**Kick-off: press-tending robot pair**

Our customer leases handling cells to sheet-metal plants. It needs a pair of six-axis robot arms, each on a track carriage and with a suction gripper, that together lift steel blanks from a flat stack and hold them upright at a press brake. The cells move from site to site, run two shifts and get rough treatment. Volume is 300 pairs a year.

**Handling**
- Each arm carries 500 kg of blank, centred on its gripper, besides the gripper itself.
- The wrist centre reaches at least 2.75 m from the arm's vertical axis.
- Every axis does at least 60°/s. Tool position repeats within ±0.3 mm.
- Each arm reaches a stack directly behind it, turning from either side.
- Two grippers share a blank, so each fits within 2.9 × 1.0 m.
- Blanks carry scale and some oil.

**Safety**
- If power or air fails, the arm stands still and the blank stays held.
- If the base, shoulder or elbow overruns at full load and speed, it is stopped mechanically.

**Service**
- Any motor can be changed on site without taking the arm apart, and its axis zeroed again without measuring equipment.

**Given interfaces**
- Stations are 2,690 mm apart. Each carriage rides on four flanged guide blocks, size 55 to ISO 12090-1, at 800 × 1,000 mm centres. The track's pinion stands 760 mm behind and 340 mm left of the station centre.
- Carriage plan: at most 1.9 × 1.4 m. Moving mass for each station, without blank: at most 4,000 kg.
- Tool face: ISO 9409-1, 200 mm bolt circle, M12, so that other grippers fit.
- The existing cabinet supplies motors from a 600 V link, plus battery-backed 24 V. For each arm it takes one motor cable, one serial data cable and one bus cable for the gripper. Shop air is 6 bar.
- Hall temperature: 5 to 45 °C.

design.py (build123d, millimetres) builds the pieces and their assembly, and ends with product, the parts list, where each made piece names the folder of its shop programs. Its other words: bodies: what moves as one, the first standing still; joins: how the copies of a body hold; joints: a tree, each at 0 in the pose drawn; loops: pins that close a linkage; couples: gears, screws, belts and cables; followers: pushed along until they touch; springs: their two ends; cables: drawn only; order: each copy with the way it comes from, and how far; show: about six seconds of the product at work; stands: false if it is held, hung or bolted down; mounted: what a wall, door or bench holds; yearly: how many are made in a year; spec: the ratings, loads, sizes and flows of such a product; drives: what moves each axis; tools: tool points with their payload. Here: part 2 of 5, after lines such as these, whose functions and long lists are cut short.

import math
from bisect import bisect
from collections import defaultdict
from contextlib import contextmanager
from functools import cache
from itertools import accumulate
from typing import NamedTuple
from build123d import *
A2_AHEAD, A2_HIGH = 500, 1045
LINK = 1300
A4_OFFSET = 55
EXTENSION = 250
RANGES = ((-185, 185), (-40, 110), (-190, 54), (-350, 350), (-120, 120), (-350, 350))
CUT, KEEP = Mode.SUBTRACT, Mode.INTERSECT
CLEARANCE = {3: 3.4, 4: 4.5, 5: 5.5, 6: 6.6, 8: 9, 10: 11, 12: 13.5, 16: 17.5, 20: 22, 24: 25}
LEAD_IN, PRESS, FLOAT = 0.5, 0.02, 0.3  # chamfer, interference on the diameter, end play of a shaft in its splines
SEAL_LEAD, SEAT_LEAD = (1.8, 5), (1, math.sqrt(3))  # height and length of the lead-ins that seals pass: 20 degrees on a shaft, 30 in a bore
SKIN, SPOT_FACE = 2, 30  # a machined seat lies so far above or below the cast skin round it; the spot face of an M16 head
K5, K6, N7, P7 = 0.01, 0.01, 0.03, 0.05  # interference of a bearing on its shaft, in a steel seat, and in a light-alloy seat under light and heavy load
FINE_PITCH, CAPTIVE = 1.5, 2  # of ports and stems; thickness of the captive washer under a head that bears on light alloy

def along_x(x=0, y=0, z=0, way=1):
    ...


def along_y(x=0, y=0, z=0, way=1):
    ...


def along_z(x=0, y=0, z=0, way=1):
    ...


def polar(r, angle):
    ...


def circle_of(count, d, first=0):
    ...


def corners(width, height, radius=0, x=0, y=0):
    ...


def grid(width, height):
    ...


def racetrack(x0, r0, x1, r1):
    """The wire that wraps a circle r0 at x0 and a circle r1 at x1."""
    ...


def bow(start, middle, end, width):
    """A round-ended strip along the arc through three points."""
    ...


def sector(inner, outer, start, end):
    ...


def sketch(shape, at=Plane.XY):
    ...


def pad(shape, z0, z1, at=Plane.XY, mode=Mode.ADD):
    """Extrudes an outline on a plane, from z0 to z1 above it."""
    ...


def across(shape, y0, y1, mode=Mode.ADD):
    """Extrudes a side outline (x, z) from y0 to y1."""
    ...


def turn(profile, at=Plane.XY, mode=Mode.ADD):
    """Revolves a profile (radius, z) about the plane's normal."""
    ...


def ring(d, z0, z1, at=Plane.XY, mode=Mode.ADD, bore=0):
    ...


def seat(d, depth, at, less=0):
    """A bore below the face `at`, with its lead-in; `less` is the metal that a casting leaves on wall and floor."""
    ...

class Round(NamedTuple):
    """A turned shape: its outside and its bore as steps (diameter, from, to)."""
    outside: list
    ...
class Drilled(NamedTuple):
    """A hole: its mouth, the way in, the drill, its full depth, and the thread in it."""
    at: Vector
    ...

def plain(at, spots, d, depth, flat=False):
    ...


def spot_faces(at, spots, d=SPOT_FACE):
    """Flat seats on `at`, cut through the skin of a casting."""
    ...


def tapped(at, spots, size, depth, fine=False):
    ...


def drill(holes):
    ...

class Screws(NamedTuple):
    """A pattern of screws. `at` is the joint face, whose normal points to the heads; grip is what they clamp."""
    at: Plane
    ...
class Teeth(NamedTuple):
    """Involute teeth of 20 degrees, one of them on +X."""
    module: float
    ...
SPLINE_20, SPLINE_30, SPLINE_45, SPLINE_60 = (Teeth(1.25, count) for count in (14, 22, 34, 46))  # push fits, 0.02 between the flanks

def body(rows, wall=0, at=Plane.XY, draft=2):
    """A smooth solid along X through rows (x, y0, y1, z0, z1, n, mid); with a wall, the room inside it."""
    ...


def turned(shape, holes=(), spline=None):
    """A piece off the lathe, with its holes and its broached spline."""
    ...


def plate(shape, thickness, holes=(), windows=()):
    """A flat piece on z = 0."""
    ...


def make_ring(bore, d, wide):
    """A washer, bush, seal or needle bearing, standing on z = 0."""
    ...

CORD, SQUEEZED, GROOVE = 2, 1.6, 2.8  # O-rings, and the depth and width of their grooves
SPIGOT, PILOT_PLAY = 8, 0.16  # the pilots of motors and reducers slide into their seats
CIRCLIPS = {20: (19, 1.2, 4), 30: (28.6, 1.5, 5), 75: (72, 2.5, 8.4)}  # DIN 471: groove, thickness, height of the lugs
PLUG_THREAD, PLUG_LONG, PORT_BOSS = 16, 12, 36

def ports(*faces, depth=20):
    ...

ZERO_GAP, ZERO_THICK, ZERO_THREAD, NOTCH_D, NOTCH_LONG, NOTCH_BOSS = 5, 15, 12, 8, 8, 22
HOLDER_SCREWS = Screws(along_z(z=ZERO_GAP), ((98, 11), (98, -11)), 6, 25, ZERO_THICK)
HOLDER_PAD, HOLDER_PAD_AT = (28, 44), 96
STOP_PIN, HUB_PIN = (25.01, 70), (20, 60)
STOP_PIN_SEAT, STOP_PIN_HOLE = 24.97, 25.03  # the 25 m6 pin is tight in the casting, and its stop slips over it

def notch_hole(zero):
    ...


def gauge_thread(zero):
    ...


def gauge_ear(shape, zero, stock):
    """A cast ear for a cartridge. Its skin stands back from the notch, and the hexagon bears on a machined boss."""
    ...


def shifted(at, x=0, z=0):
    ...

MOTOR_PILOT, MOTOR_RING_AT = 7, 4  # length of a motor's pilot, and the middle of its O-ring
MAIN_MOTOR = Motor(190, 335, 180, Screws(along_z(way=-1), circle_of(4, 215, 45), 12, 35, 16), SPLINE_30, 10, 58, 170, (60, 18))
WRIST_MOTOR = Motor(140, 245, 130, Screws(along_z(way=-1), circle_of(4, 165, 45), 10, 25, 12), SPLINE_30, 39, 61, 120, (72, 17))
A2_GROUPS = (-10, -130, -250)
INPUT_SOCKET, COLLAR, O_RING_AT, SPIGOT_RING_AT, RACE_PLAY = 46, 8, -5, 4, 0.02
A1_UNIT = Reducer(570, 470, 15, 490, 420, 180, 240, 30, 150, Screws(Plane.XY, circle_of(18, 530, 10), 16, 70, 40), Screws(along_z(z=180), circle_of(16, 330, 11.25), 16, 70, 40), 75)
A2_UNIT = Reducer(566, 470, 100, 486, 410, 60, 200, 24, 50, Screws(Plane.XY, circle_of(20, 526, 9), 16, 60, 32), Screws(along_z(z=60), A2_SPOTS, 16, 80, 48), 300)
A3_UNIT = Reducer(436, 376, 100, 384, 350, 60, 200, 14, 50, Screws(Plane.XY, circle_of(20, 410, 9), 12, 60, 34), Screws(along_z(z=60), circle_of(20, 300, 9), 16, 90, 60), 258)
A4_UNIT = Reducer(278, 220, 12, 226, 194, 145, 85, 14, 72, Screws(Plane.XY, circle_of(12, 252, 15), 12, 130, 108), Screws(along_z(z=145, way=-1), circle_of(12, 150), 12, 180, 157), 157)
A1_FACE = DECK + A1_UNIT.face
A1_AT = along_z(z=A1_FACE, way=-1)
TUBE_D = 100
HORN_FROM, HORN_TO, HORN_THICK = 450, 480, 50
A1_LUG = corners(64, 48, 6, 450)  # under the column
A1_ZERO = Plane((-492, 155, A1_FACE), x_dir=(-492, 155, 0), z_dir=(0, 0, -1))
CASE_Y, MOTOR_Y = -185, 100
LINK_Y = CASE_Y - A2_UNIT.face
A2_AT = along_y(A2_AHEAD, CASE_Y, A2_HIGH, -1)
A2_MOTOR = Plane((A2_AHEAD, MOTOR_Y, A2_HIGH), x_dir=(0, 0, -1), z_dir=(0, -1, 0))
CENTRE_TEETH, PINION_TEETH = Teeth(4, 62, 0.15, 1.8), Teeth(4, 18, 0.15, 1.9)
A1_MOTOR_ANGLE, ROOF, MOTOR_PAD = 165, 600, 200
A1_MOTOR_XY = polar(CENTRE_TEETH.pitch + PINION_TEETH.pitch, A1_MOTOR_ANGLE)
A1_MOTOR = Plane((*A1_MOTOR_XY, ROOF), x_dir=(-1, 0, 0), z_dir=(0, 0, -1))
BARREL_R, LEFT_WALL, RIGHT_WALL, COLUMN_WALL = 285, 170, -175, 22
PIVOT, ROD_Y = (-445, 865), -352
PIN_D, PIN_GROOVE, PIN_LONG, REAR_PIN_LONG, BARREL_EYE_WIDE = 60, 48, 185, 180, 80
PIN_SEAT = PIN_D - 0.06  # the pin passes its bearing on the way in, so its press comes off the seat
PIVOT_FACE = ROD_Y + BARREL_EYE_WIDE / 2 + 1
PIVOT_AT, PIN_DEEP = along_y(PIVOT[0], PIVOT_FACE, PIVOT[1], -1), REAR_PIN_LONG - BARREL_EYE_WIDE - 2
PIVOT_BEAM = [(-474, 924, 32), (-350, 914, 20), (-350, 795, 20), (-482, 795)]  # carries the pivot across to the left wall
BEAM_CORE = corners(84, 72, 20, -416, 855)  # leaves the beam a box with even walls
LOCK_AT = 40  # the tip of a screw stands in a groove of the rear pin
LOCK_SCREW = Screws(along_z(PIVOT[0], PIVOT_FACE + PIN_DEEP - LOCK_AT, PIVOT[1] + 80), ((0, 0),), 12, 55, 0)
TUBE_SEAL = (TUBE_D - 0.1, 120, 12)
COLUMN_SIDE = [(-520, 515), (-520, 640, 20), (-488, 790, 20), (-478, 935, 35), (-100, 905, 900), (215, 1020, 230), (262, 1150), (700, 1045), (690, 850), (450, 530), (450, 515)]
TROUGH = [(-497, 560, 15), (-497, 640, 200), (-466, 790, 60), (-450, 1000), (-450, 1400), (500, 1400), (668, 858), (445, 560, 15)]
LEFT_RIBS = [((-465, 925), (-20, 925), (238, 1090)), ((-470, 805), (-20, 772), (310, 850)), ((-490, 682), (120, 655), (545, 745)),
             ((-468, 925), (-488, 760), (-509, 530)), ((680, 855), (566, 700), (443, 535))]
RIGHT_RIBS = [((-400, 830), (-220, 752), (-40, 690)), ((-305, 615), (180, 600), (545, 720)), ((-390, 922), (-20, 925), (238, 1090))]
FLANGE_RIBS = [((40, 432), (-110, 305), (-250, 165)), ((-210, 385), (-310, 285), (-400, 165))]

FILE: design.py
RIB_REACH = [(-600, -100), (-600, 172), (-150, 240, 1500), (250, 250, 1500), (860, 160), (860, -100)]
HOSE_WINDOW = corners(140, 170, 35, -400, 680)
STOP_ANGLES = (54, 162)  # from forward toward up
STOP_SEAT, STOP_Y = 292, -103
COLUMN_CLAMP = along_z(-80, -355, 585)
COLUMN_FEET, FOOT_LONG = [along_z(0, side * 456, A1_FACE + 3, -1) for side in (1, -1)], 31
CLAMP_HIGH, CLAMP_PITCH, HOSE = 53, 56, 35
CLAMP_SCREW = Screws(Plane.XY, ((0, 0),), 8, 65, CLAMP_HIGH)
STOP_FACES = [Plane((A2_AHEAD + x, STOP_Y, A2_HIGH + z), x_dir=(0, 1, 0), z_dir=(x, 0, z)) for x, z in (polar(STOP_SEAT, a) for a in STOP_ANGLES)]
BLOCK_SCREWS, BLOCK_PIN = Screws(Plane.XY, ((-18, 0), (17, 0), (52, 0)), 16, 55, 34), (-55, 0)
A2_ZERO = Plane(Rot(0, -36, 0) * Pos(0, -259, 286) * Rot(0, 0, 90))  # on the link arm
A2_HOLDER = shifted(A2_ZERO, A2_AHEAD, A2_HIGH)
A2_FILL, A2_DRAIN = polar(185, 70), polar(220, -90)  # the drain lies in the sump of the barrel
COLUMN_BOSSES = (PORT_BOSS, 26, 26)
COLUMN_PORTS = [along_y(A2_AHEAD + x, MOTOR_Y + SKIN, A2_HIGH + z) for x, z in (A2_FILL, A2_DRAIN)] + [along_z(74, 0, ROOF)]
COLUMN_HOLES = (A1_UNIT.case_screws.on(A1_AT).threads() + A2_UNIT.case_screws.on(A2_AT).threads() + [hole._replace(depth=31) for hole in MAIN_MOTOR.screws.on(A1_MOTOR).threads()]
                + MAIN_MOTOR.screws.on(A2_MOTOR).threads() + [hole._replace(depth=72) for hole in CLAMP_SCREW.on(COLUMN_CLAMP).threads()] + ports(*COLUMN_PORTS, depth=40)
                + [hole for face in STOP_FACES for hole in BLOCK_SCREWS.on(face).threads() + plain(face, [BLOCK_PIN], STOP_PIN_SEAT, STOP_PIN[1] / 2 + 2)]
                + LOCK_SCREW.threads() + notch_hole(A1_ZERO) + HOLDER_SCREWS.on(A2_HOLDER).threads())


@cache
def column_ribs():
    with BuildPart() as ribs:
        for rib in LEFT_RIBS:
            across(bow(*rib, 24), LEFT_WALL - 10, 260)
        ring(90, LEFT_WALL - 10, 260, along_y(-420, 0, 868))
        turn([(BARREL_R - 26, 60), (BARREL_R, 60), (BARREL_R - 8, 260), (BARREL_R - 30, 260)], along_y(A2_AHEAD, 0, A2_HIGH))
        pad(RIB_REACH, A1_FACE + 8, 1400, mode=KEEP)
    return ribs.part


def column_casting(stock=0, fine=0):
    barrel = along_y(A2_AHEAD, 0, A2_HIGH)
    with BuildPart() as column:
        across(COLUMN_SIDE, RIGHT_WALL, LEFT_WALL)
        across(TROUGH, RIGHT_WALL + COLUMN_WALL, LEFT_WALL - COLUMN_WALL, CUT)
        turn([(0, A1_FACE - stock), (296, A1_FACE - stock), (296, A1_FACE + 4), (465, A1_FACE + 4, 8), (462, 540, 12), (266, 562, 20), (246, ROOF - 4, 20), (0, ROOF - 4)])
        pad(corners(170, 280, 30, A2_AHEAD, -10), A2_HIGH + 200, A2_HIGH + BARREL_R + 4)  # it stands on this pad to be milled
        for foot in COLUMN_FEET:
            pad(corners(70, 20, 3), -35, FOOT_LONG * bool(stock), foot)  # and lies on these, whose ends are then cut off
        pad(corners(MOTOR_PAD, MOTOR_PAD, 24, *A1_MOTOR_XY), ROOF - 45, ROOF - 4)
        pad(corners(MOTOR_PAD, MOTOR_PAD, 56, *A1_MOTOR_XY), ROOF - 4, ROOF + stock)
        pad(A1_LUG, HORN_TO + 4, A1_FACE + 64)
        turn([(0, CASE_Y - stock), (BARREL_R + 3, CASE_Y - stock), (BARREL_R + 3, -120, 15), (BARREL_R, -100, 15), (BARREL_R, 60), (BARREL_R - 6, LEFT_WALL), (0, LEFT_WALL)], barrel)
        add(column_ribs())
        for rib in FLANGE_RIBS:
            pad(bow(*rib, 36), A1_FACE + 10, A1_FACE + 56)
        ring(50, RIGHT_WALL + 3, LEFT_WALL - 3, along_y(-468, 0, 914))  # the bead along the rear wall
        for rib in RIGHT_RIBS:
            across(bow(*rib, 22), RIGHT_WALL - 34, RIGHT_WALL + 10)
        turn([(0, stock), (BARREL_R + 3, stock), (BARREL_R + 3, -4), (BARREL_R + 12, -4), (BARREL_R + 40, 30), (0, 30)], A2_AT, CUT)
        turn([(0, RIGHT_WALL + 20), (78, RIGHT_WALL + 20, 12), (74, PIVOT_FACE + 8, 6), (40, PIVOT_FACE + 8), (40, PIVOT_FACE - stock), (0, PIVOT_FACE - stock)], along_y(PIVOT[0], 0, PIVOT[1]))
        across(PIVOT_BEAM, RIGHT_WALL + 5, LEFT_WALL - 5)
        ring(28, -12, 0, LOCK_SCREW.at)
        ring(NOTCH_BOSS, -10, stock, A1_ZERO)
        pad(corners(*HOLDER_PAD, 4, HOLDER_PAD_AT), -8, ZERO_GAP + fine, A2_HOLDER)
        pad(corners(60, 120, 15), -60, 0, COLUMN_CLAMP)
        for face in STOP_FACES:
            pad(corners(150, 76, 8), -25, 0, face)
        across(bow((262, 1195), (280, 1222), (302, 1246), 26), -95, 120)
        turn([(0, CASE_Y + 10), (A2_UNIT.pilot / 2 - stock, CASE_Y + 10), (A2_UNIT.pilot / 2 - stock, CASE_Y + 22), (A2_UNIT.pilot / 2 + 3, CASE_Y + 22), (A2_UNIT.pilot / 2 + 3, -130),
              (258, -105, 15), (258, MOTOR_Y - 34, 20), (0, MOTOR_Y - 34)], barrel, CUT)
        for face in STOP_FACES:
            pad(corners(96, 44, 20, 27), -46, -25, face)  # keeps the threads out of the oil
        turn([(0, MOTOR_Y + stock), (150, MOTOR_Y + stock), (150, MOTOR_Y - 2), (153, MOTOR_Y - 2), (155, MOTOR_Y), (215, MOTOR_Y), (219, MOTOR_Y - 4), (256, MOTOR_Y - 4, 12), (256, 270), (0, 270)], barrel, CUT)
        for port, boss in zip(COLUMN_PORTS, COLUMN_BOSSES):
            ring(boss, -10, fine, port)
        seat(A2_UNIT.pilot, 20, A2_AT, stock)
        ring(MAIN_MOTOR.pilot + 4, -41, -10, A2_MOTOR.reverse(), CUT)
        seat(MAIN_MOTOR.pilot, 40, A2_MOTOR.reverse(), stock)
        seat(A1_UNIT.pilot, 17, A1_AT, stock)
        turn([(0, A1_FACE), (226, A1_FACE), (225, ROOF - 30, 12), (0, ROOF - 30)], mode=CUT)
        seat(MAIN_MOTOR.pilot, MOTOR_PILOT + 1 + stock, A1_MOTOR.reverse(), stock)
        ring(150, -46, 0, A1_MOTOR.reverse(), CUT)  # lets the back-facing cutter through
        ring(TUBE_SEAL[1] - 2 * stock, ROOF - 32, ROOF - 30 + TUBE_SEAL[2] - stock, mode=CUT)
        ring(TUBE_D + 6, ROOF - 32, ROOF + 5, mode=CUT)
        seat(PIN_SEAT, PIN_DEEP + stock, PIVOT_AT, stock)
        ring(PIN_D + 3, -PIN_DEEP, 4 - PIN_DEEP, PIVOT_AT, CUT)
        ring(PIN_D - 10, PIVOT_FACE, LEFT_WALL - 20, along_y(PIVOT[0], 0, PIVOT[1]), CUT)
        across(BEAM_CORE, RIGHT_WALL + COLUMN_WALL, LEFT_WALL - COLUMN_WALL, CUT)
        across(HOSE_WINDOW, RIGHT_WALL - 50, RIGHT_WALL + COLUMN_WALL + 1, CUT)
        ring(56, 200, 260, along_x(0, 130, A2_HIGH + 20), CUT)
        ring(30, LEFT_WALL - 30, 260, along_y(-420, 0, 868), CUT)
    return column.part


def make_column():
    with BuildPart() as column:
        add(column_casting())
        drill(COLUMN_HOLES)
    return column.part


GEAR_Z, GEAR_WIDE = A1_FACE + 22, 30
GEAR_SCREWS = Screws(along_z(z=6), circle_of(6, 130), 8, 30, 14)
CENTRE_GEAR = Round([(2 * CENTRE_TEETH.tip, 0, GEAR_WIDE)], [(A1_UNIT.sleeve + 0.04, 0, 6), (108, 6, GEAR_WIDE)])
CENTRE_GEAR_HOLES = GEAR_SCREWS.through(10)
PINION = Round([(52, 0, 26), (2 * PINION_TEETH.tip, 26, MAIN_MOTOR.hub)], [(SPLINE_30.bore, 0, MAIN_MOTOR.hub)])


def make_centre_gear():
    with BuildPart() as gear:
        CENTRE_GEAR.build()
        CENTRE_TEETH.hob(0, GEAR_WIDE)
        drill(CENTRE_GEAR_HOLES)
    return gear.part


def make_pinion():
    with BuildPart() as pinion:
        PINION.build()
        PINION_TEETH.hob(*PINION.outside[1][1:])
        pad(SPLINE_30.socket(), 0, MAIN_MOTOR.hub, mode=CUT)
    return pinion.part


def make_a1_input():
    """Drawn like the centre gear that it carries."""
    with BuildPart() as sleeve:
        ring(A1_UNIT.sleeve, -150, 6, bore=108)
        A1_UNIT.collar(A1_FACE + A1_UNIT.deep - GEAR_Z, -1)
        drill(GEAR_SCREWS.threads())
    return sleeve.part


# From the motor's shaft to the reducer's socket, along the motor's axis
INPUT_FROM = MAIN_MOTOR.collar + MAIN_MOTOR.hub + 5
INPUT_TO = MOTOR_Y - CASE_Y - A2_UNIT.deep + INPUT_SOCKET - FLOAT
SEAL_LAND = (35, 148, 174)  # hardened and plunge-ground; the spline passes the lip with room to spare
INPUT_SHAFT = Round([(30, INPUT_FROM, 116), (24, 116, 130), (30, 130, SEAL_LAND[1]), SEAL_LAND, (24, SEAL_LAND[2], 190), (30, 190, INPUT_TO)], seal_passes=SEAL_LAND[2])
MAIN_COUPLING = Round([(44, MAIN_MOTOR.collar, 129.5)], [(SPLINE_30.bore, MAIN_MOTOR.collar, 129.5)])


def make_input_shaft():
    with BuildPart() as shaft:
        INPUT_SHAFT.build()
        for _, z0, z1 in INPUT_SHAFT.outside[::5]:
            SPLINE_30.hob(z0, z1)
    return shaft.part


def make_main_coupling():
    return turned(MAIN_COUPLING, spline=SPLINE_30)


def make_splined_input(unit, back, z0, z1, spline):
    with BuildPart() as sleeve:
        ring(unit.sleeve, z0, z1, bore=spline.bore)
        unit.collar(back)
        pad(spline.socket(), z0, z1, mode=CUT)
    return sleeve.part


def make_main_input():
    socket = MOTOR_Y - CASE_Y - A2_UNIT.deep
    return make_splined_input(A2_UNIT, socket, socket, socket + INPUT_SOCKET - 0.1, SPLINE_30)


# A dowel takes the thrust of the buffer, and the screws hold the block down.
STOP_BLOCK = corners(240, 70, 6, -49)
STOP_BLOCK_HIGH = 50
STOP_BLOCK_HOLES = BLOCK_SCREWS.through(STOP_BLOCK_HIGH - BLOCK_SCREWS.grip) + plain(along_z(z=STOP_BLOCK_HIGH), [BLOCK_PIN], STOP_PIN_HOLE, STOP_BLOCK_HIGH + 1)


def make_stop_block():
    return plate(STOP_BLOCK, STOP_BLOCK_HIGH, STOP_BLOCK_HOLES)


def make_hose_clamp():
    """DIN 3015-3 twin clamp; the hoses run along X."""
    with BuildPart() as clamp:
        pad(corners(106, CLAMP_HIGH, 5, 0, CLAMP_HIGH / 2), -15, 15, along_x())
        for side in (1, -1):
            ring(HOSE, -15, 15, along_x(0, side * CLAMP_PITCH / 2, CLAMP_HIGH / 2), CUT)
        drill(CLAMP_SCREW.through())
    return clamp.part


# ---------------------------------------------------------------- link arm

LINK_PARTING, LINK_FLOOR, LINK_WALL = -325, -303, 20
LINK_ROWS = [(z, -half, half, outer, -275, (7, 2.7), LINK_PARTING) for z, half, outer in
             ((-200, 232, -590), (45, 230, -583), (290, 218, -570), (535, 201, -555), (780, 183, -538), (1025, 166, -518), (1270, 160, -500))]
LINK_AXES = Plane((0, 0, 0), x_dir=(0, 0, 1), z_dir=(0, 1, 0))
LOWER_SCOOP = [(-640, 275), (-560, 258, 60), (-482, 175, 160), (-462, 20, 200), (-400, -90, 200), (-315, -165), (-262, -165), (-262, -320), (-640, -320)]
UPPER_SCOOP = [(-640, 900), (-520, 1005), (-428, 1120, 120), (-428, 1600), (-640, 1600)]
HUB_R, HEAD_R, HEAD_Y, HUB_FACES, SCREW_SEAT = 285, 215, -430, (208, 180), 26
ROD_EYE_AT, ROD_EYE_WIDE, LUG_FACE, PIN_CAP = (-195, -55), 60, -432, 120
# The clevis is cast wide of the rod's eye. The cap clamps the eye's bearing against a milled boss on the inner cheek, through a sleeve that slides in the outer one
CLEVIS, CLEVIS_BOSS, SLEEVE_SEAT, CAP_FACE = 72, 72, 76, LUG_FACE - 3
CHEEK_FACE = ROD_Y + ROD_EYE_WIDE / 2 + 1
# A set screw, sunk in the hub's rim, stands with its dog point in a groove near the inner end of the pivot pin
KEEPER, KEEPER_DOG, KEEPER_Y, KEEPER_SUNK = (12, 30), (8.5, 6.3), -268, 31
KEEPER_WAY = Vector(ROD_EYE_AT[0], 0, ROD_EYE_AT[1]).normalized()
KEEPER_AT = Plane((ROD_EYE_AT[0], KEEPER_Y, ROD_EYE_AT[1]), z_dir=KEEPER_WAY).offset(PIN_GROOVE / 2 + KEEPER[1])
KEEPER_HOLES = plain(KEEPER_AT.offset(KEEPER_SUNK + SKIN), [(0, 0)], CLEARANCE[KEEPER[0]], KEEPER_SUNK) + tapped(KEEPER_AT.offset(SKIN), [(0, 0)], KEEPER[0], KEEPER[1] + SKIN)
LINK_CLAMPS = [Plane((0, y, z), x_dir=(0, 0, 1), z_dir=(0, -1, 0)) for y, z in ((-430, 215), (-372, 1088))]
BUFFER_ANGLES = (-12, -65)  # from forward toward up
BUFFER_FACES = [Plane((x, -276, z), x_dir=(0, 1, 0), z_dir=(x, 0, z)) for x, z in (polar(HUB_R, a) for a in BUFFER_ANGLES)]
BUFFER_SCREWS = Screws(Plane.XY, ((0, -40), (0, 40)), 10, 30, 12)
# A dowel locates each reducer and a diamond pin clocks it; their holes are reamed from the solid in a jig that sits on the milled faces
HUB_PINS, HUB_RECESS = circle_of(2, 150), (210, 12)
A2_HUB, A3_HUB = along_y(0, CASE_Y, 0, -1), along_y(0, CASE_Y, LINK, -1)
# The elbow stop on the forearm meets a buffer at each end of a shelf under the link's head, 3 degrees past the range
ELBOW_STOP, ELBOW_STOP_R, ELBOW_STOP_ANGLE, A3_BUFFER, SHELF_Y = (100, 54, 56), 254, 22, (50, 54, 40), -190
A3_BUFFER_SCREW = Screws(Plane.XY, ((0, 0),), 10, 30, 12)
A3_BUFFERS = [Plane(Pos(0, 0, LINK) * Rot(0, end + 3 * way - ELBOW_STOP_ANGLE, 0)
                    * Plane((ELBOW_STOP_R, SHELF_Y - A3_BUFFER[0] / 2, -way * (ELBOW_STOP[0] / 2 + A3_BUFFER[2])), x_dir=(0, 1, 0), z_dir=(0, 0, way)).location)
              for end, way in zip(RANGES[2], (-1, 1))]
A3_ZERO = Plane((0, -168, -222), x_dir=(0, -1, 0), z_dir=(0, 0, -1))  # on the forearm
A3_EAR = shifted(A3_ZERO, z=LINK)
# Tapped pads for the user's hoses, and the lands that the plates are stuck to.
LINK_PADS = [along_y(0, -562, z, -1) for z in (515, 597)]
LINK_LANDS = [(corners(200, 110, 12), along_y(0, -574, 390, -1)), (corners(110, 100, 12), along_y(0, -272, 405))]
LINK_BOSS = along_y(40, -272, 570)
# Whole, the link arm is longer than any milling table here. Its head is cast apart, and is dowelled and screwed on at a pair of inner flanges;
# the screws clamp with 1580 kN and keep the joint shut under the 41 kN m of the drives' peak
LINK_SEAM, SEAM_HALF, SEAM_R, SEAM_WINDOW, SEAM_FLANGE = along_z(0, -396, 900), 44, 74, 56, 42
SEAM_SPOTS = tuple((way * x, way * y) for way in (1, -1) for x, y, _ in (Vector(SEAM_HALF, 0) + polar(SEAM_R, a) for a in range(-90, 91, 30)))
SEAM_SCREWS, SEAM_PINS = Screws(LINK_SEAM, SEAM_SPOTS, 16, 60, 35), ((128, 80), (-128, 80))
A2_HUB_HOLES, A3_HUB_HOLES = A2_UNIT.carrier_screws.on(A2_HUB).through(), A3_UNIT.carrier_screws.on(A3_HUB).through()
# While the A2 motor is changed, a loose 25 mm pin locks the upright link: it goes through the hub's rim into the reducer's flange, between two screws
LINK_LOCK, LINK_LOCK_D = ((0, -263),), 26
LINK_LOCK_HOLES = plain(along_y(0, ROD_Y + CLEVIS / 2, 0, -1), LINK_LOCK, LINK_LOCK_D, LINK_Y - ROD_Y - CLEVIS / 2)
FLANGE_LOCK_HOLES = plain(along_z(z=A2_UNIT.case_screws.grip), LINK_LOCK, LINK_LOCK_D, A2_UNIT.case_screws.grip + 1)


def hub_vents(z):
    """They vent the dowel holes, and hold the casting to be milled"""
    return plain(along_y(0, LINK_Y - HUB_RECESS[1], z), HUB_PINS, 6.6, LINK_Y - LINK_FLOOR)


def dowel_holes(z, seam):
    return plain(along_y(0, LINK_Y - HUB_RECESS[1], z), HUB_PINS, HUB_PIN[0], HUB_PIN[1] / 2) + hub_vents(z) + [
        Drilled(LINK_SEAM.from_local_coords(p), LINK_SEAM.z_dir * seam, HUB_PIN[0], HUB_PIN[1] / 2 + 6) for p in SEAM_PINS]


LINK_HOLES = (A2_HUB_HOLES + dowel_holes(0, -1) + SEAM_SCREWS.threads() + CLAMP_SCREW.on(LINK_CLAMPS[0]).threads() + notch_hole(A2_ZERO) + KEEPER_HOLES
              + [hole for face in BUFFER_FACES for hole in BUFFER_SCREWS.on(face).threads()]
              + [hole for face in LINK_PADS for hole in tapped(face, [(-30, 0), (30, 0)], 8, 12)] + tapped(LINK_BOSS, [(0, 0)], 12, 12) + LINK_LOCK_HOLES)
LINK_HEAD_HOLES = (A3_HUB_HOLES + dowel_holes(LINK, 1) + SEAM_SCREWS.through() + CLAMP_SCREW.on(LINK_CLAMPS[1]).threads() + gauge_thread(A3_EAR)
                   + [hole for face in A3_BUFFERS for hole in A3_BUFFER_SCREW.on(face).threads()])


@cache
def link_shell(stock, fine):
    hub, head, eye = along_y(), along_y(z=LINK), along_y(ROD_EYE_AT[0], 0, ROD_EYE_AT[1])
    with BuildPart() as room:
        add(body([(-210, *LINK_ROWS[0][1:]), *LINK_ROWS[1:-1], (1180, -162, 162, -505, *LINK_ROWS[0][4:])], LINK_WALL, LINK_AXES))
        pad(corners(400, 400), -SEAM_FLANGE, SEAM_SCREWS.grip - SKIN, LINK_SEAM, CUT)
        pad(racetrack(-SEAM_HALF, SEAM_WINDOW, SEAM_HALF, SEAM_WINDOW), -SEAM_FLANGE, SEAM_SCREWS.grip, LINK_SEAM)
    with BuildPart() as link:
        add(body(LINK_ROWS, at=LINK_AXES))
        for shape, face in LINK_LANDS + [(racetrack(-30, 16, 30, 16), face) for face in LINK_PADS]:
            pad(shape, -36, 0, face)
        ring(40, -20, 0, LINK_BOSS)
        for scoop in (LOWER_SCOOP, UPPER_SCOOP):
            pad(scoop, -300, 300, along_x(), CUT)
        turn([(0, LINK_FLOOR), (HEAD_R, LINK_FLOOR), (HEAD_R, LINK_PARTING - 1), (HEAD_R - 4, HEAD_Y, 14), (0, HEAD_Y)], head)
        add(room.part, mode=CUT)
        turn([(0, -290), (183, -290), (189, HEAD_Y - 20), (0, HEAD_Y - 20)], head, CUT)
        turn([(0, LINK_Y + stock), (HUB_FACES[1], LINK_Y + stock), (HUB_FACES[1], LINK_Y - 4), (HEAD_R - 3, LINK_Y - 4, 8), (HEAD_R, LINK_FLOOR), (0, LINK_FLOOR)], head)
        turn([(0, LINK_Y + stock), (HUB_FACES[0], LINK_Y + stock), (HUB_FACES[0], LINK_Y - 4), (HUB_R + 3, LINK_Y - 4, 6), (HUB_R + 5, LINK_PARTING - 6, 10), (246, LINK_PARTING - 6, 10),
              (240, LINK_FLOOR, 6), (0, LINK_FLOOR)], hub)
        across(sector(HUB_R, HUB_R + 42, -49, -28), LINK_PARTING, LINK_Y - 8)
        across(sector(230, 254, -120, -60).moved(Pos(0, LINK)), -290, SHELF_Y - 1)
        for face in A3_BUFFERS:
            pad(corners(104, 56, 6, -27), -32, 0, face)
        pad(corners(40, 120, 4, 6), -SKIN, 10, A2_ZERO, CUT)
        ring(NOTCH_BOSS - 4, -2 * SKIN, fine, A2_ZERO)
        gauge_ear(corners(48, 30, 12, 9), A3_EAR, fine)
        turn([(0, -290), (70, -290), (82, LUG_FACE + 30), (82, LUG_FACE, 12), (0, LUG_FACE)], eye)
        x, z = ROD_EYE_AT
        across([(x + 45, z + 80, 60), (x - 100, z + 125), (x - 200, z - 300), (x + 350, z - 300)], ROD_Y - CLEVIS / 2, ROD_Y + CLEVIS / 2, CUT)
        ring(CLEVIS_BOSS, CHEEK_FACE - stock, ROD_Y + CLEVIS / 2 + 1, eye)
        seat(SLEEVE_SEAT, ROD_Y - LUG_FACE, along_y(x, LUG_FACE, z, -1), stock)
        seat(PIN_SEAT, LINK_Y - CHEEK_FACE + 2 * stock + 1, along_y(x, CHEEK_FACE, z, -1), stock)
        ring(PIN_CAP + 8, LUG_FACE - 100, LUG_FACE, eye, CUT)
        for group in A2_GROUPS:
            across(bow(*(polar(153, a - group) for a in (-21, 0, 21)), 78), LINK_FLOOR - 2, LINK_Y - A2_UNIT.carrier_screws.grip + SKIN, CUT)
        add([Solid.make_cylinder(SCREW_SEAT / 2, 2 * SKIN + fine, Plane(hole.at, z_dir=-hole.along).offset(-2 * SKIN))
             for hole in A2_HUB_HOLES + A3_HUB_HOLES + SEAM_SCREWS.through()])
        for face in LINK_CLAMPS:
            pad(corners(40, 60, 12), face.origin.Y + 285, 0, face)
        for face in BUFFER_FACES:
            pad([(-72.5, 0), (72.5, 0), (84, 50), (-84, 50)], -32, 32, Plane(face.location * along_x().location), CUT)
            pad(corners(46, 130, 6), -30, 0, face)
        for z in (0, LINK):
            ring(HUB_RECESS[0], -HUB_RECESS[1], stock + 1, along_y(0, LINK_Y, z), CUT)
    return link.part


def link_casting(way, stock=0, fine=0):
    """The arm below the seam (-1), or the head above it (1)."""
    with BuildPart() as half:
        add(link_shell(stock, fine))
        split(bisect_by=LINK_SEAM.offset(-way * stock), keep=Keep.TOP if way > 0 else Keep.BOTTOM)
    return half.part


def make_link_arm():
    with BuildPart() as link:
        add(link_casting(-1))
        drill(LINK_HOLES)
    return link.part


def make_link_head():
    with BuildPart() as head:
        add(link_casting(1))
        drill(LINK_HEAD_HOLES)
    return head.part


def make_buffer():
    """A polyurethane buffer and its steel sole as one solid."""
    with BuildPart() as buffer:
        pad([(-72, 0), (72, 0), (80, 36, 6), (0, 46, 270), (-80, 36, 6)], -28, 62, along_x())
        drill(BUFFER_SCREWS.through(35))
    return buffer.part


# ---------------------------------------------------------------- counterbalance, along X from its pivot

# Oil on the rod's side presses on 5.4 l of nitrogen: at 20 C, 200 bar with the link arm upright and 296 bar after a quick stroke to full lean; at 55 C that is 346 bar and 119 kN.
# Accumulators, seals and bursting disc are of the 400 bar class
MOST_BAR = 350
BARREL_D, BORE, HONED, ROD_D = 100, 80, 0.06, 45  # the bore is honed out within H9
TUBE_START, MANIFOLD_FROM, MANIFOLD_THICK = 85, 465, 75
MANIFOLD_TO = MANIFOLD_FROM + MANIFOLD_THICK
VESSEL_Y, VESSEL_Z = 70, 135
BARREL_SUNK, GLAND_BORE = 15, 82  # the barrel is centred in the manifold, whose wider bore lets the piston pass
BARREL_LONG = MANIFOLD_FROM + BARREL_SUNK - TUBE_START
BARREL_BORE = [((BORE + HONED) / 2, 0), ((BORE + HONED) / 2, BARREL_LONG - 30), (BORE / 2 + 0.45, BARREL_LONG)]  # it flares under the weld, and leads the piston in
EYE_BEARING = (PIN_D + 0.02, 110, 34)
EYE_SEAT, EYE_SHOULDER_D, SPACER_D = EYE_BEARING[1] - N7, 102, 70
BARREL_EYE = [(TUBE_START, 60), (-75, 84, 70), (-75, -84, 70), (TUBE_START, -60)]
ROD_NECK, PISTON_AT, PISTON_LONG = 115, -645, 48
ROD_EYE = [(x, way * y, r) for way in (1, -1) for x, y, r in [(-ROD_NECK, 28, 0), (-34, 72, 70), (72, 72, 70)][::way]]
ROD_LONG, ROD_LEAD = -ROD_NECK - PISTON_AT - PISTON_LONG, 2
STUD, ROD_FLATS = (24, 70), (41, 25)  # held by its flats, the rod is tightened against its eye with 700 N m, which preloads the stud to 160 kN
NIPPLE_THREAD, NIPPLE_LONG = 8, 7
BARREL_EYE_NIPPLE = along_x(BARREL_EYE[1][0], 0, BARREL_EYE_WIDE / 2, -1)
EYE_SLOPE = Vector(ROD_EYE[1][:2]) - Vector(ROD_EYE[0][:2])
ROD_EYE_NIPPLE = Plane(Vector(*ROD_EYE[0][:2], ROD_EYE_WIDE / 2) + EYE_SLOPE / 2, z_dir=(-EYE_SLOPE.Y, EYE_SLOPE.X, 0))
MANIFOLD = [(66, -66, 20), (66, 55, 30), (105, 95, 20), (105, 172, 20), (-105, 172, 20), (-105, 95, 20), (-66, 55, 30), (-66, -66, 20)]
GALLERY = 35
GLAND_SCREWS = Screws(Plane.XY, circle_of(6, 104, 0), 10, 35, 18)
MANIFOLD_PORTS = [along_y(0, 172, GALLERY), along_x(105, VESSEL_Z, GALLERY), along_x(-105, VESSEL_Z, GALLERY, -1)]
GAUGE_PORT = along_x(-66, 0, GALLERY, -1)
MANIFOLD_HOLES = (GLAND_SCREWS.on(along_z(z=MANIFOLD_THICK)).threads() + ports(*MANIFOLD_PORTS, GAUGE_PORT, depth=15)
                  + tapped(along_z(way=-1), [(y, -VESSEL_Z) for y in (VESSEL_Y, -VESSEL_Y)], 24, 22, fine=True)
                  + plain(along_z(way=-1), [(y, -VESSEL_Z) for y in (VESSEL_Y, -VESSEL_Y)], 10, GALLERY)
                  + plain(MANIFOLD_PORTS[0], [(0, 0)], 13, 140) + [hole for port in MANIFOLD_PORTS[1:] for hole in plain(port, [(0, 0)], 12, 102)]
                  + plain(GAUGE_PORT, [(0, 0)], 8, 30))
BREATHER_AT = along_x(-BARREL_D / 2, 0, 20, -1)
BARREL_HOLES = tapped(BREATHER_AT, [(0, 0)], NIPPLE_THREAD, 13)
ROD_SEAL, PISTON_SEAL, GLAND_SEAL = (ROD_D, 55, 7.8), (70, BORE, 7.8), (76, GLAND_BORE, 3.8)
ROD_GUIDE, PISTON_GUIDE = (ROD_D + 0.06, ROD_D + 3, 9.8), (BORE - 3, BORE, 9.8)  # two rings on each keep steel off steel
GLAND = Round([(GLAND_BORE - 0.05, -28, -20), (GLAND_SEAL[0], -20, -16), (GLAND_BORE - 0.05, -16, 0), (126, 0, GLAND_SCREWS.grip)],
              [(ROD_D + 0.4, -28, -25), (ROD_GUIDE[1], -25, -15), (ROD_D + 0.4, -15, -12), (ROD_SEAL[1], -12, -4), (ROD_D + 0.4, -4, 4), (ROD_GUIDE[1], 4, 14), (ROD_D + 0.4, 14, GLAND_SCREWS.grip)])
# The screw's head bears on the piston itself, and is tightened to 170 kN; an O-ring in the piston's hub seals on the rod, outside the load's path
PISTON_END, PISTON_RING, PISTON_GROOVE = PISTON_LONG + 18, PISTON_LONG + 10, ROD_D + 2 * SQUEEZED

PISTON = Round([(BORE - 0.4, 0, 4), (PISTON_GUIDE[0], 4, 14), (BORE - 0.4, 14, 20), (PISTON_SEAL[0], 20, 28), (BORE - 0.4, 28, 34), (PISTON_GUIDE[0], 34, 44), (BORE - 0.4, 44, PISTON_LONG),
                (62, PISTON_LONG, PISTON_END)],
               [(20.5, 0, PISTON_LONG), (ROD_D + 0.1, PISTON_LONG, PISTON_RING), (PISTON_GROOVE, PISTON_RING, PISTON_RING + GROOVE), (ROD_D + 0.1, PISTON_RING + GROOVE, PISTON_END)])
PISTON_SCREW = Screws(along_x(PISTON_AT + PISTON_LONG, way=-1), ((0, 0),), 20, 80, PISTON_LONG)
ROD_HOLES = tapped(along_z(way=-1), [(0, 0)], PISTON_SCREW.size, 40) + tapped(along_z(z=ROD_LONG), [(0, 0)], STUD[0], 40)
ROD_EYE_HOLES = tapped(along_x(-ROD_NECK, 0, ROD_EYE_WIDE / 2, -1), [(0, 0)], STUD[0], 40) + [hole._replace(depth=50) for hole in tapped(ROD_EYE_NIPPLE, [(0, 0)], NIPPLE_THREAD, 10)]
BARREL_EYE_HOLES = [hole._replace(depth=22) for hole in tapped(BARREL_EYE_NIPPLE, [(0, 0)], NIPPLE_THREAD, 10)]
PIN_SHORT = 0.5  # so that the cap clamps the spacers and the bearing's inner ring
SLEEVE_LONG = ROD_Y - EYE_BEARING[2] / 2 - CAP_FACE
EYE_SLEEVE = Round([(SLEEVE_SEAT - 0.05, 0, SLEEVE_LONG)], [(PIN_D + 0.05, 0, SLEEVE_LONG)])
KEEPER_GROOVE = [CAP_FACE + PIN_LONG - KEEPER_Y + way * (KEEPER_DOG[0] + PIN_SHORT) / 2 for way in (-1, 1)]
PIN = Round([(PIN_D, 0, KEEPER_GROOVE[0]), (PIN_GROOVE, *KEEPER_GROOVE), (PIN_D, KEEPER_GROOVE[1], PIN_LONG - PIN_SHORT)])
REAR_PIN = Round([(PIN_D, 0, LOCK_AT - 6.5), (PIN_GROOVE, LOCK_AT - 6.5, LOCK_AT + 6.5), (PIN_D, LOCK_AT + 6.5, REAR_PIN_LONG - PIN_SHORT)])
CAP_SCREW = Screws(Plane.XY, ((0, 0),), 12, 30, 8)


def make_barrel():
    with BuildPart() as tube:
        turn([*BARREL_BORE, (BARREL_D / 2, BARREL_LONG), (BARREL_D / 2, 0)])
        drill(BARREL_HOLES)
    return tube.part


def eye(shape, wide, holes):
    """Its bearing is pressed against a shoulder, with its grease groove under the nipple's drilling."""
    with BuildPart() as block:
        pad(shape, 0, wide)
        ring(EYE_SHOULDER_D, 0, wide, mode=CUT)
        seat(EYE_SEAT, (wide + EYE_BEARING[2]) / 2, along_z(z=wide))
        drill(holes)
    return block.part


def make_barrel_eye():
    return eye(BARREL_EYE, BARREL_EYE_WIDE, BARREL_EYE_HOLES)


def make_rod_eye():
    return eye(ROD_EYE, ROD_EYE_WIDE, ROD_EYE_HOLES)


def spacer(eye_wide):
    long = (eye_wide - EYE_BEARING[2]) / 2 + 1
    return Round([(SPACER_D, 0, long)], [(PIN_D + 0.2, 0, long)])


def make_nipple():
    """DIN 71412 A."""
    with BuildPart() as nipple:
        turn([(0, -NIPPLE_LONG), (NIPPLE_THREAD / 2, -NIPPLE_LONG), (NIPPLE_THREAD / 2, 3), (2.2, 5), (3.3, 8), (2, 10), (0, 10)])
        pad(circle_of(6, 10.4), 0, 3)
    return nipple.part


def make_breather():
    with BuildPart() as breather:
        turn([(0, -NIPPLE_LONG), (NIPPLE_THREAD / 2, -NIPPLE_LONG), (NIPPLE_THREAD / 2, 0), (5.5, 4), (18, 4), (18, 16, 4), (0, 16)])
        pad(circle_of(6, 15), 0, 4)
        ring(4, -NIPPLE_LONG, 13, mode=CUT)
    return breather.part


def make_bursting_disc():
    """Its discharge pipe leads back over the accumulators."""
    with BuildPart() as plug:
        ring(PLUG_THREAD, -PLUG_LONG, 0)
        pad(circle_of(6, 25.4), 0, 16)
        with BuildLine(Plane.YZ) as path:
            FilletPolyline((0, 14), (0, 45), (110, 75), radius=20)
        sweep(sketch(Wire.make_circle(5), along_z(z=14)), path.wire())
        ring(8, -PLUG_LONG, 1, mode=CUT)
    return plug.part


def make_manifold():
    with BuildPart() as block:
        pad(MANIFOLD, 0, MANIFOLD_THICK)
        seat(GLAND_BORE, MANIFOLD_THICK + 1, along_z(z=MANIFOLD_THICK))
        seat(BARREL_D + 0.1, BARREL_SUNK, along_z(way=-1))
        drill(MANIFOLD_HOLES)
    return block.part


def make_gland():
    return turned(GLAND, GLAND_SCREWS.through())


def make_piston():
    return turned(PISTON)


def make_piston_rod():
    """The gland goes on over the 30 degree lead-in at the piston's end, so that its seal never meets the flats."""
    with BuildPart() as rod:
        turn([(0, 0), (ROD_D / 2 - ROD_LEAD, 0), (ROD_D / 2, ROD_LEAD * SEAT_LEAD[1]), (ROD_D / 2, ROD_LONG), (0, ROD_LONG)])
        for way in (1, -1):
            pad(corners(ROD_D, 10, 0, 0, way * (ROD_FLATS[0] / 2 + 5)), ROD_LONG - ROD_FLATS[1], ROD_LONG, mode=CUT)
        drill(ROD_HOLES)
    return rod.part


def pin_thread(pin):
    return CAP_SCREW.on(along_z(z=pin.outside[-1][2])).threads()


def make_pivot_pin(pin):
    return turned(pin, pin_thread(pin))


def make_keeper_screw():
    """ISO 4028, with its top face on z = 0."""
    (size, long), (dog, dog_long) = KEEPER, KEEPER_DOG
    with BuildPart() as screw:
        Round([(dog, -long, dog_long - long), (size, dog_long - long, 0)]).build()
        pad(circle_of(6, 6.9), -8, 0, mode=CUT)
    return screw.part


def make_pin_cap():
    return make_ring(CLEARANCE[12], PIN_CAP, CAP_SCREW.grip)


def make_accumulator():
    """A bladder accumulator; its port bears on z = 0 and the vessel lies above it."""
    with BuildPart() as vessel:
        turn([(5, -18), (12, -18), (12, 0), (22, 0), (22, 55), (68, 62, 44), (68, 375, 30), (36, 377), (36, 403, 6), (0, 403),
              (0, 367), (60, 365, 24), (60, 72, 38), (5, 64)])
    return vessel.part


def make_gauge():
    with BuildPart() as gauge:
        turn([(0, -PLUG_LONG), (PLUG_THREAD / 2, -PLUG_LONG), (PLUG_THREAD / 2, 0), (12, 0), (12, 12), (34, 12), (34, 40), (31, 40), (31, 38), (0, 38)])
    return gauge.part


SWITCH_LONG = 55


def make_pressure_switch():
    """Its lead leaves at the end."""
    with BuildPart() as switch:
        ring(PLUG_THREAD, -PLUG_LONG, 0)
        pad(circle_of(6, 31.2), 0, 12)
        ring(26, 12, SWITCH_LONG - 12)
        ring(12, SWITCH_LONG - 12, SWITCH_LONG)
    return switch.part


def make_bellows(long):
    folds = [(30 - 4 * (k % 2), long * k / 14) for k in range(15)]
    with BuildPart() as bellows:
        turn(folds + [(r - 2, z) for r, z in folds[::-1]])
    return bellows.part

# ---------------------------------------------------------------- forearm

ARM_BACK, ARM_FRONT, ARM_WALL = -330, 490, 18
ARM_ROWS = [(ARM_BACK - 10, -95, 99, -196, 338, 7, 55), (-205, -97, 99, -200, 300, 6, 55), (-70, -104, 99, -200, 255, 4.5, 55), (65, -122, 108, -178, 218, 3.2, 55),
            (200, -134, 122, -122, 196, 2.4, 55), (335, -127, 126, -74, 182, 2, 55), (470, -124, 124, -69, 179, 2, 55)]
ELBOW_R, WEIGHT_Y, WEIGHT_PAD, WEIGHT_BOSS, FLANGE_R = 218, 92, 100, 44, A4_UNIT.flange / 2
A3_AT = along_y(0, CASE_Y, 0, -1)
A3_MOTOR = Plane((0, MOTOR_Y, 0), x_dir=(0, 0, -1), z_dir=(0, -1, 0))
A4_LINE = along_x(z=A4_OFFSET)
# The A4 and A6 motors sit on slides: pushed inward, the bare pulley enters its belt; drawn out to the belt's tension, the slide is clamped
MOTOR_PITCH = 151.2  # set by the 544 mm belts
SLIDE, SLIDE_TRAVEL = (180, 140, 15), 5
SLIDE_SCREWS = Screws(along_z(z=SLIDE[2], way=-1), grid(158, 110), 10, 30, SLIDE[2])
WRIST_MOTORS = [Plane((ARM_BACK - abs(k) * SLIDE[2], 0, A4_OFFSET + k * MOTOR_PITCH), x_dir=(0, -1, 0), z_dir=(1, 0, 0)) for k in (1, 0, -1)]
BULKHEAD = -240
REAR_BEARING, TUBE_BEARING, NECK_BEARING, HUB_BEARING, PIVOT_BEARING = (75, 105, 16), (55, 72, 9), (60, 85, 13), (35, 62, 14), (80, 125, 22)
REAR_SEAT, NECK_SEAT, PIVOT_SEAT, HUB_SEAT = REAR_BEARING[1] - N7, NECK_BEARING[1] - N7, PIVOT_BEARING[1] - P7, HUB_BEARING[1] - K6
INPUT_SEAL, INPUT_WAY, OIL_WALL = (SEAL_LAND[0] - 0.1, 62, 7), 56, -58
# A ring holds the rear bearing against its shoulder. It comes through the A5 motor's seat and over the A4 pulley
RETAINER = (99, 129, 3)
RETAINER_SCREWS = Screws(along_x(BULKHEAD, 0, A4_OFFSET, -1), circle_of(4, 117), 5, 16, RETAINER[2])
RETAINER_HOLES, RETAINER_ROOM = RETAINER_SCREWS._replace(at=Plane.XY).through(), 134
EXTENSION_SCREWS = Screws(A4_LINE.offset(ARM_FRONT), A4_UNIT.case_screws.spots, 12, 45, 22, CAPTIVE)
WEIGHT_SCREWS = Screws(along_y(0, WEIGHT_Y), ((-275, -235), (-275, -115), (-275, 5), (-275, 110)), 16, 70, 46)
VALVE_PAD = along_z(290, 0, 205)
VALVE_SCREWS = Screws(Plane.XY, grid(100, 70), 8, 25, 8)
LAMP_AT = along_z(-110, 0, 285)
ARM_PORTS = [Plane((x, -122, z), z_dir=(x, 0, z)) for x, z in (polar(ELBOW_R + 4, 110), polar(ELBOW_R + 4, -60))]
ELBOW_STOP_AT = Plane(Rot(0, -ELBOW_STOP_ANGLE, 0) * Plane((ELBOW_STOP_R, CASE_Y, 0), x_dir=(0, 0, 1), z_dir=(0, -1, 0)).location)
ELBOW_SCREWS = Screws(Plane.XY, ((-34, 0), (34, 0)), 16, 90, ELBOW_STOP[2])
ELBOW_STOP_HOLES = ELBOW_SCREWS.through() + plain(along_z(z=ELBOW_STOP[2]), [(0, 0)], STOP_PIN_HOLE, ELBOW_STOP[2] + 1)
ARM_HOLES = (A3_UNIT.case_screws.on(A3_AT).threads() + MAIN_MOTOR.screws.on(A3_MOTOR).threads() + EXTENSION_SCREWS.threads() + WEIGHT_SCREWS.threads()
             + WRIST_MOTOR.screws.on(WRIST_MOTORS[1]).threads() + [hole for motor in WRIST_MOTORS[::2] for hole in SLIDE_SCREWS.on(motor).threads()] + VALVE_SCREWS.on(VALVE_PAD).threads()
             + tapped(LAMP_AT, [(0, 0)], 12, 18) + ports(*ARM_PORTS, depth=34) + notch_hole(A3_ZERO) + RETAINER_SCREWS.threads()
             + ELBOW_SCREWS.on(ELBOW_STOP_AT).threads() + plain(ELBOW_STOP_AT, [(0, 0)], STOP_PIN_SEAT, STOP_PIN[1] / 2 + 2))


def arm_casting(stock=0):
    elbow = along_y()
    with BuildPart() as rooms:
        add(body(ARM_ROWS[:6], ARM_WALL + 2))
        pad([(ARM_BACK + 22, -200), (320, -200), (320, 130), (240, 130), (195, 72), (BULKHEAD + 5, 72), (BULKHEAD + 5, 60), (ARM_BACK + 22, 60)], -400, 400, mode=KEEP)
        pad(corners(400, 800), BULKHEAD - SKIN, BULKHEAD + 25, along_x(), CUT)
        ring(RETAINER_ROOM + 4, ARM_BACK + 22, BULKHEAD - SKIN, A4_LINE)
        turn([(0, 150), (100, 150), (104, 330), (100, ARM_FRONT + 10), (0, ARM_FRONT + 10)], A4_LINE)
        ring(2 * ELBOW_R, CASE_Y, OIL_WALL, elbow, CUT)  # the walls of the A3 oil room stand in the dry rooms
    with BuildPart() as arm:
        pad(corners(ELBOW_STOP[0] + 10, ELBOW_STOP[1] + 22, 10, 0, 8), -75, stock, ELBOW_STOP_AT)
        pad(corners(50, 80, 8, 0, -10), -80, -30, ELBOW_STOP_AT, CUT)
        add(body(ARM_ROWS))
        pad(corners(400, 800), ARM_BACK - 20, ARM_BACK - stock, along_x(), CUT)
        across(corners(WEIGHT_PAD + 20, 800, 0, ARM_BACK + WEIGHT_PAD / 2 - 10), WEIGHT_Y + stock, 120, CUT)
        across(corners(110, 800, 0, ARM_BACK + WEIGHT_PAD + 55), WEIGHT_Y - 2, 120, CUT)
        turn([(0, CASE_Y - stock), (ELBOW_R + 2, CASE_Y - stock), (ELBOW_R + 2, -70, 200), (204, 125, 22), (152, 125, 8), (150, MOTOR_Y + 5), (150, MOTOR_Y + stock), (0, MOTOR_Y + stock)], elbow)
        ring(300, MOTOR_Y + stock, 140, elbow, CUT)
        turn([(0, 440), (118, 440), (FLANGE_R, 452, 8), (FLANGE_R, ARM_FRONT + stock), (0, ARM_FRONT + stock)], A4_LINE)
        pad(corners(130, 100, 12), -50, 0, VALVE_PAD)
        ring(50, -45, 0, LAMP_AT)
        ring(64, -103, -80, along_y(-240, 0, 255))
        for port in ARM_PORTS:
            ring(PORT_BOSS, -20, stock, port)
        ring(NOTCH_BOSS, -10, stock, A3_ZERO)
        for hole in WEIGHT_SCREWS.threads():
            ring(WEIGHT_BOSS, -ARM_WALL, stock, along_y(*hole.at))  # the counterweight bears all round each screw
        for motor in WRIST_MOTORS[::2]:
            for hole in SLIDE_SCREWS.on(motor).threads():
                ring(24, -stock, 28, along_x(*hole.at))
        add(rooms.part, mode=CUT)
        turn([(0, OIL_WALL), (197, OIL_WALL, 12), (186, MOTOR_Y - 26, 25), (0, MOTOR_Y - 26)], elbow, CUT)
        turn([(0, CASE_Y + 10), (A3_UNIT.pilot / 2 - stock, CASE_Y + 10), (A3_UNIT.pilot / 2 - stock, -140), (A3_UNIT.pilot / 2, -140), (196, -125), (196, OIL_WALL - 20, 4), (0, OIL_WALL - 20)], elbow, CUT)
        seat(A3_UNIT.pilot, 20, A3_AT, stock)
        seat(MAIN_MOTOR.pilot, 30, A3_MOTOR.reverse(), stock)
        seat(A4_UNIT.pilot, 10, A4_LINE.offset(ARM_FRONT), stock)
        seat(WRIST_MOTOR.pilot, 23 + stock, WRIST_MOTORS[1].reverse(), stock)
        for motor in WRIST_MOTORS[::2]:
            turn([(0, 0), (45, 0), (43, BULKHEAD + 8 - motor.origin.X, 5), (0, BULKHEAD + 8 - motor.origin.X)], motor, CUT)  # way for the pulley, and room before the shaft's end
        ring(REAR_SEAT - 2 * stock, BULKHEAD - SKIN - 1, BULKHEAD + REAR_BEARING[2], A4_LINE, CUT)
        ring(94, BULKHEAD, BULKHEAD + 30, A4_LINE, CUT)
        ring(30, -104, -90, along_y(-240, 0, 255), CUT)
    return arm.part


def make_arm():
    with BuildPart() as arm:
        add(arm_casting())
        ring(RETAINER_ROOM, BULKHEAD - SKIN - 1, BULKHEAD, A4_LINE, CUT)
        ring(INPUT_WAY, OIL_WALL - 21, OIL_WALL, along_y(), CUT)
        seat(INPUT_SEAL[1], INPUT_SEAL[2] + 1, along_y(y=OIL_WALL))
        drill(ARM_HOLES)
    return arm.part


SLIDE_SLOTS = [racetrack(-SLIDE_TRAVEL, 5.5, SLIDE_TRAVEL, 5.5).moved(Pos(x, y) * Rot(0, 0, 90)) for x, y in SLIDE_SCREWS.spots]
SLIDE_HOLES = tapped(WRIST_MOTOR.screws.at, WRIST_MOTOR.screws.spots, WRIST_MOTOR.screws.size, SLIDE[2] + 3)


def make_motor_slide():
    with BuildPart() as slide:
        add(plate(corners(*SLIDE[:2], 6), SLIDE[2], SLIDE_HOLES, SLIDE_SLOTS))
        seat(WRIST_MOTOR.pilot, SLIDE[2] + 1, along_z(way=-1))
    return slide.part


def make_bearing_retainer():
    return plate(Wire.make_circle(RETAINER[1] / 2), RETAINER[2], RETAINER_HOLES, [Wire.make_circle(RETAINER[0] / 2)])


def make_elbow_stop():
    return plate(corners(*ELBOW_STOP[:2], 4), ELBOW_STOP[2], ELBOW_STOP_HOLES)


WEIGHT_AXES = Plane((0, 0, 0), x_dir=(1, 0, 0), z_dir=(0, 1, 0))
WEIGHT_ROWS = [(x, -top, -bottom, 2 * WEIGHT_Y - 12 - outer, outer, 3.4, WEIGHT_Y - 6) for x, bottom, top, outer in
               ((-770, -255, 378, 288), (-610, -255, 370, 290), (-450, -246, 352, 258), (-290, -230, 322, 200), (-130, -208, 282, 135))]
WEIGHT_R, WEIGHT_THROAT, WEIGHT_WALL = 750, 232, 28
WEIGHT_SEATS = spot_faces(WEIGHT_SCREWS.at.offset(WEIGHT_SCREWS.grip), WEIGHT_SCREWS.spots)
WEIGHT_HOLES = WEIGHT_SEATS + WEIGHT_SCREWS.through()


def weight_casting(stock=0):
    with BuildPart() as room:
        add(body(WEIGHT_ROWS, WEIGHT_WALL, WEIGHT_AXES))
        inner, outer = WEIGHT_THROAT + WEIGHT_WALL, WEIGHT_R - WEIGHT_WALL
        turn([(inner, WEIGHT_Y + 22), (outer, WEIGHT_Y + 22), (outer - 8, 320), (inner + 8, 320)], along_y(), KEEP)
        across(corners(400, 900, 0, -30), 0, 320, CUT)
        for x, y in WEIGHT_SCREWS.spots:
            across(racetrack(x, 38, x + 100, 38).moved(Pos(0, -y)), 0, 320, CUT)
    with BuildPart() as weight:
        add(body(WEIGHT_ROWS, at=WEIGHT_AXES))
        turn([(WEIGHT_THROAT, WEIGHT_Y - stock), (WEIGHT_R, WEIGHT_Y - stock), (WEIGHT_R - 8, 320), (WEIGHT_THROAT + 8, 320)], along_y(), KEEP)
        add(room.part, mode=CUT)
        across(corners(170, 340, 40, -450, A4_OFFSET), 0, WEIGHT_Y + 30, CUT)  # the core's way out, behind the motors
        for x, y in WEIGHT_SCREWS.spots:
            turn([(0, WEIGHT_SCREWS.grip + SKIN), (19, WEIGHT_SCREWS.grip + SKIN), (23, 150), (0, 150)], along_y(x, WEIGHT_Y, -y), CUT)
    return weight.part


def make_counterweight():
    with BuildPart() as weight:
        add(weight_casting())
        drill(WEIGHT_HOLES)
    return weight.part


SPIGOT_R = A4_UNIT.pilot / 2 - 0.03
EXTENSION_HOLES = EXTENSION_SCREWS._replace(at=Plane.XY).through() + A4_UNIT.case_screws.on(along_z(z=EXTENSION)).threads()


def extension_casting(stock=0):
    grip = EXTENSION_SCREWS.grip
    with BuildPart() as tube:
        turn([(98, -SPIGOT - stock), (SPIGOT_R + stock, -SPIGOT - stock), (SPIGOT_R + stock, -stock), (FLANGE_R, -stock), (FLANGE_R, grip), (114, grip, 1.5), (114, 105, 60),
              (136, 150, 60), (136, 190), (FLANGE_R, 195), (FLANGE_R, EXTENSION + stock), (102, EXTENSION + stock), (102, 210, 20), (116, 190, 20), (116, 155, 40), (98, 110, 40)])
        seat(A4_UNIT.pilot, 14, along_z(z=EXTENSION), stock)
    return tube.part


def make_extension():
    with BuildPart() as tube:
        add(extension_casting())
        drill(EXTENSION_HOLES)
    return tube.part


def make_valve_block():
    """Junction box for the four upper motors, with the bus node and the six valves of the suction groups on its left side."""
    with BuildPart() as block:
        pad(corners(124, 94, 8), 0, VALVE_SCREWS.grip)
        pad(corners(78, 90, 6), 0, 30)
        pad(corners(78, 230, 10, 0, 40), 30, 115)
        for k in range(6):
            pad(corners(90, 15, 2, 0, 55 + 18 * k), 115, 135)
        drill(VALVE_SCREWS.through())
    return block.part


def make_lamp():
    """The drives-on lamp on its stalk."""
    with BuildPart() as lamp:
        turn([(0, -14), (6, -14), (6, 0), (16, 0), (16, 10), (7, 14), (7, 130), (26, 140), (26, 160), (30, 160), (28, 215, 22), (0, 215)])
    return lamp.part


# Belt drives and shafts inside the forearm, along its axis
BELT_WIDE, BELT_BACK, CHEEKS = 20, 2.6, 3
BELT_GROOVE = ((0, 3, 0.8), (3.5, 2.4, 2.6))  # ISO 13050 H8M: depth, half width and radius of its mouth and of its floor


class Pulley(NamedTuple):
    """An HTD 8M pulley, whose rim stands from z = 0 to 28."""
    teeth: int
    hub: list
    bore: list
    spline: Teeth
    flanges: int = 2  # with fewer, the belt slides on from the side

    @property
    def d(self):
        return round(self.teeth * 8 / math.pi - 1.37, 2)

    @property
    def track(self):
        rim = math.sqrt(self.d ** 2 / 4 - BELT_GROOVE[0][1] ** 2)
        groove = [(Vector(rim - deep, way * half), r) for way in (-1, 1) for deep, half, r in BELT_GROOVE[::-way]]
        return [(*tuple(p.rotate(Axis.Z, 360 * k / self.teeth))[:2], r) for k in range(self.teeth) for p, r in groove]


RIM = 28
SMALL_PULLEY = Pulley(28, [(35 + K5, -33, -8), (41, -8, 0)], [(SPLINE_20.bore, -33, RIM)], SPLINE_20)
OPEN_PULLEY = SMALL_PULLEY._replace(flanges=1)
MOTOR_PULLEY = Pulley(24, [(45, -33, 0)], [(SPLINE_30.bore, -33, RIM)], SPLINE_30, flanges=0)
# A circlip keeps the A4 pulley in the rear bearing; the A6 pulley's bearing sits steel in steel, pressed in with retaining compound.
A4_PULLEY = Pulley(36, [(75 + K5, -29, -23.6), (CIRCLIPS[75][0], -23.6, -21), (75 + K5, -21, -5), (82, -5, 0)], [(SPLINE_60.bore, -29, 15), (66, 15, 19), (72 - K6, 19, RIM)], SPLINE_60)
A6_PULLEY = Pulley(36, [(55 + K5, -14, -5), (60, -5, 0)], [(SPLINE_45.bore, -14, RIM)], SPLINE_45)
A6_BELT_X = ARM_BACK - SLIDE[2] + WRIST_MOTOR.collar + RIM
A4_BELT_X = ARM_BACK - SLIDE[2] + WRIST_MOTOR.collar + WRIST_MOTOR.hub


def make_pulley(pulley):
    with BuildPart() as wheel:
        pad(pulley.track, 0, RIM)
        for z in (0, RIM - CHEEKS)[:pulley.flanges]:
            ring(round(pulley.d + 8), z, z + CHEEKS)
        ring(pulley.d - 12, 0, RIM, mode=CUT)
        Round([*pulley.hub, (pulley.d - 10, 0, RIM)], pulley.bore).build()
        pad(pulley.spline.socket(), pulley.hub[0][1], RIM, mode=CUT)
    return wheel.part


def make_belt(first, second, apart):
    """Its back, lying on the tips of both pulleys, without teeth."""
    r0, r1 = first.d / 2, second.d / 2
    return plate(racetrack(0, r0 + BELT_BACK, apart, r1 + BELT_BACK), BELT_WIDE, windows=[racetrack(0, r0, apart, r1)])


class Shaft(NamedTuple):
    """A long tube or rod whose ground ends are pressed into the sockets of two splined ends; `hub` of such an end lies in the piece that it drives."""
    spline: Teeth
    bore: int
    start: float
    end: float
    hub: int
    socket: float  # its outside
    press: float
    collar: int = 20
    steadies: tuple = ()

    @property
    def stub(self):
        """Spline, the hob's relief, the collar that stops against the hub, and the socket."""
        d, floor = 2 * self.spline.tip, self.hub + self.collar
        outside = [(d, 0, self.hub - RELIEF), (math.floor(2 * self.spline.root), self.hub - RELIEF, self.hub), (d, self.hub, floor - 8), (self.socket, floor - 8, floor + SOCKET_DEEP)]
        return Round(outside, [(self.bore, 0, floor), (self.seat, floor, floor + SOCKET_DEEP)] if self.bore else [])

    @property
    def seat(self):
        return 2 * self.spline.tip - 0.5

    @property
    def long(self):
        return self.end - self.start - 2 * (self.hub + self.collar)

    @property
    def holes(self):
        return [hole for x in self.steadies for hole in cross_hole(2 * self.spline.tip, x + STEADY_LONG / 2 - self.start - self.hub - self.collar)]


def cross_hole(d, z):
    return plain(along_x(d / 2, 0, z), [(0, 0)], SPRING_PIN[1], d + 1)


APEX_A5, APEX_A6, NECK = -246, -266, -390  # from the wrist centre; the first two are set by the belts in the cheeks
CHEEK_BELTS = {APEX_A5: 720, APEX_A6: 760}
RELIEF, SOCKET_DEEP = 12, 35
END_FLOAT = 1  # between each collar of the two tubes and its hub: it takes up the sawn lengths, the stack of housings and their warming
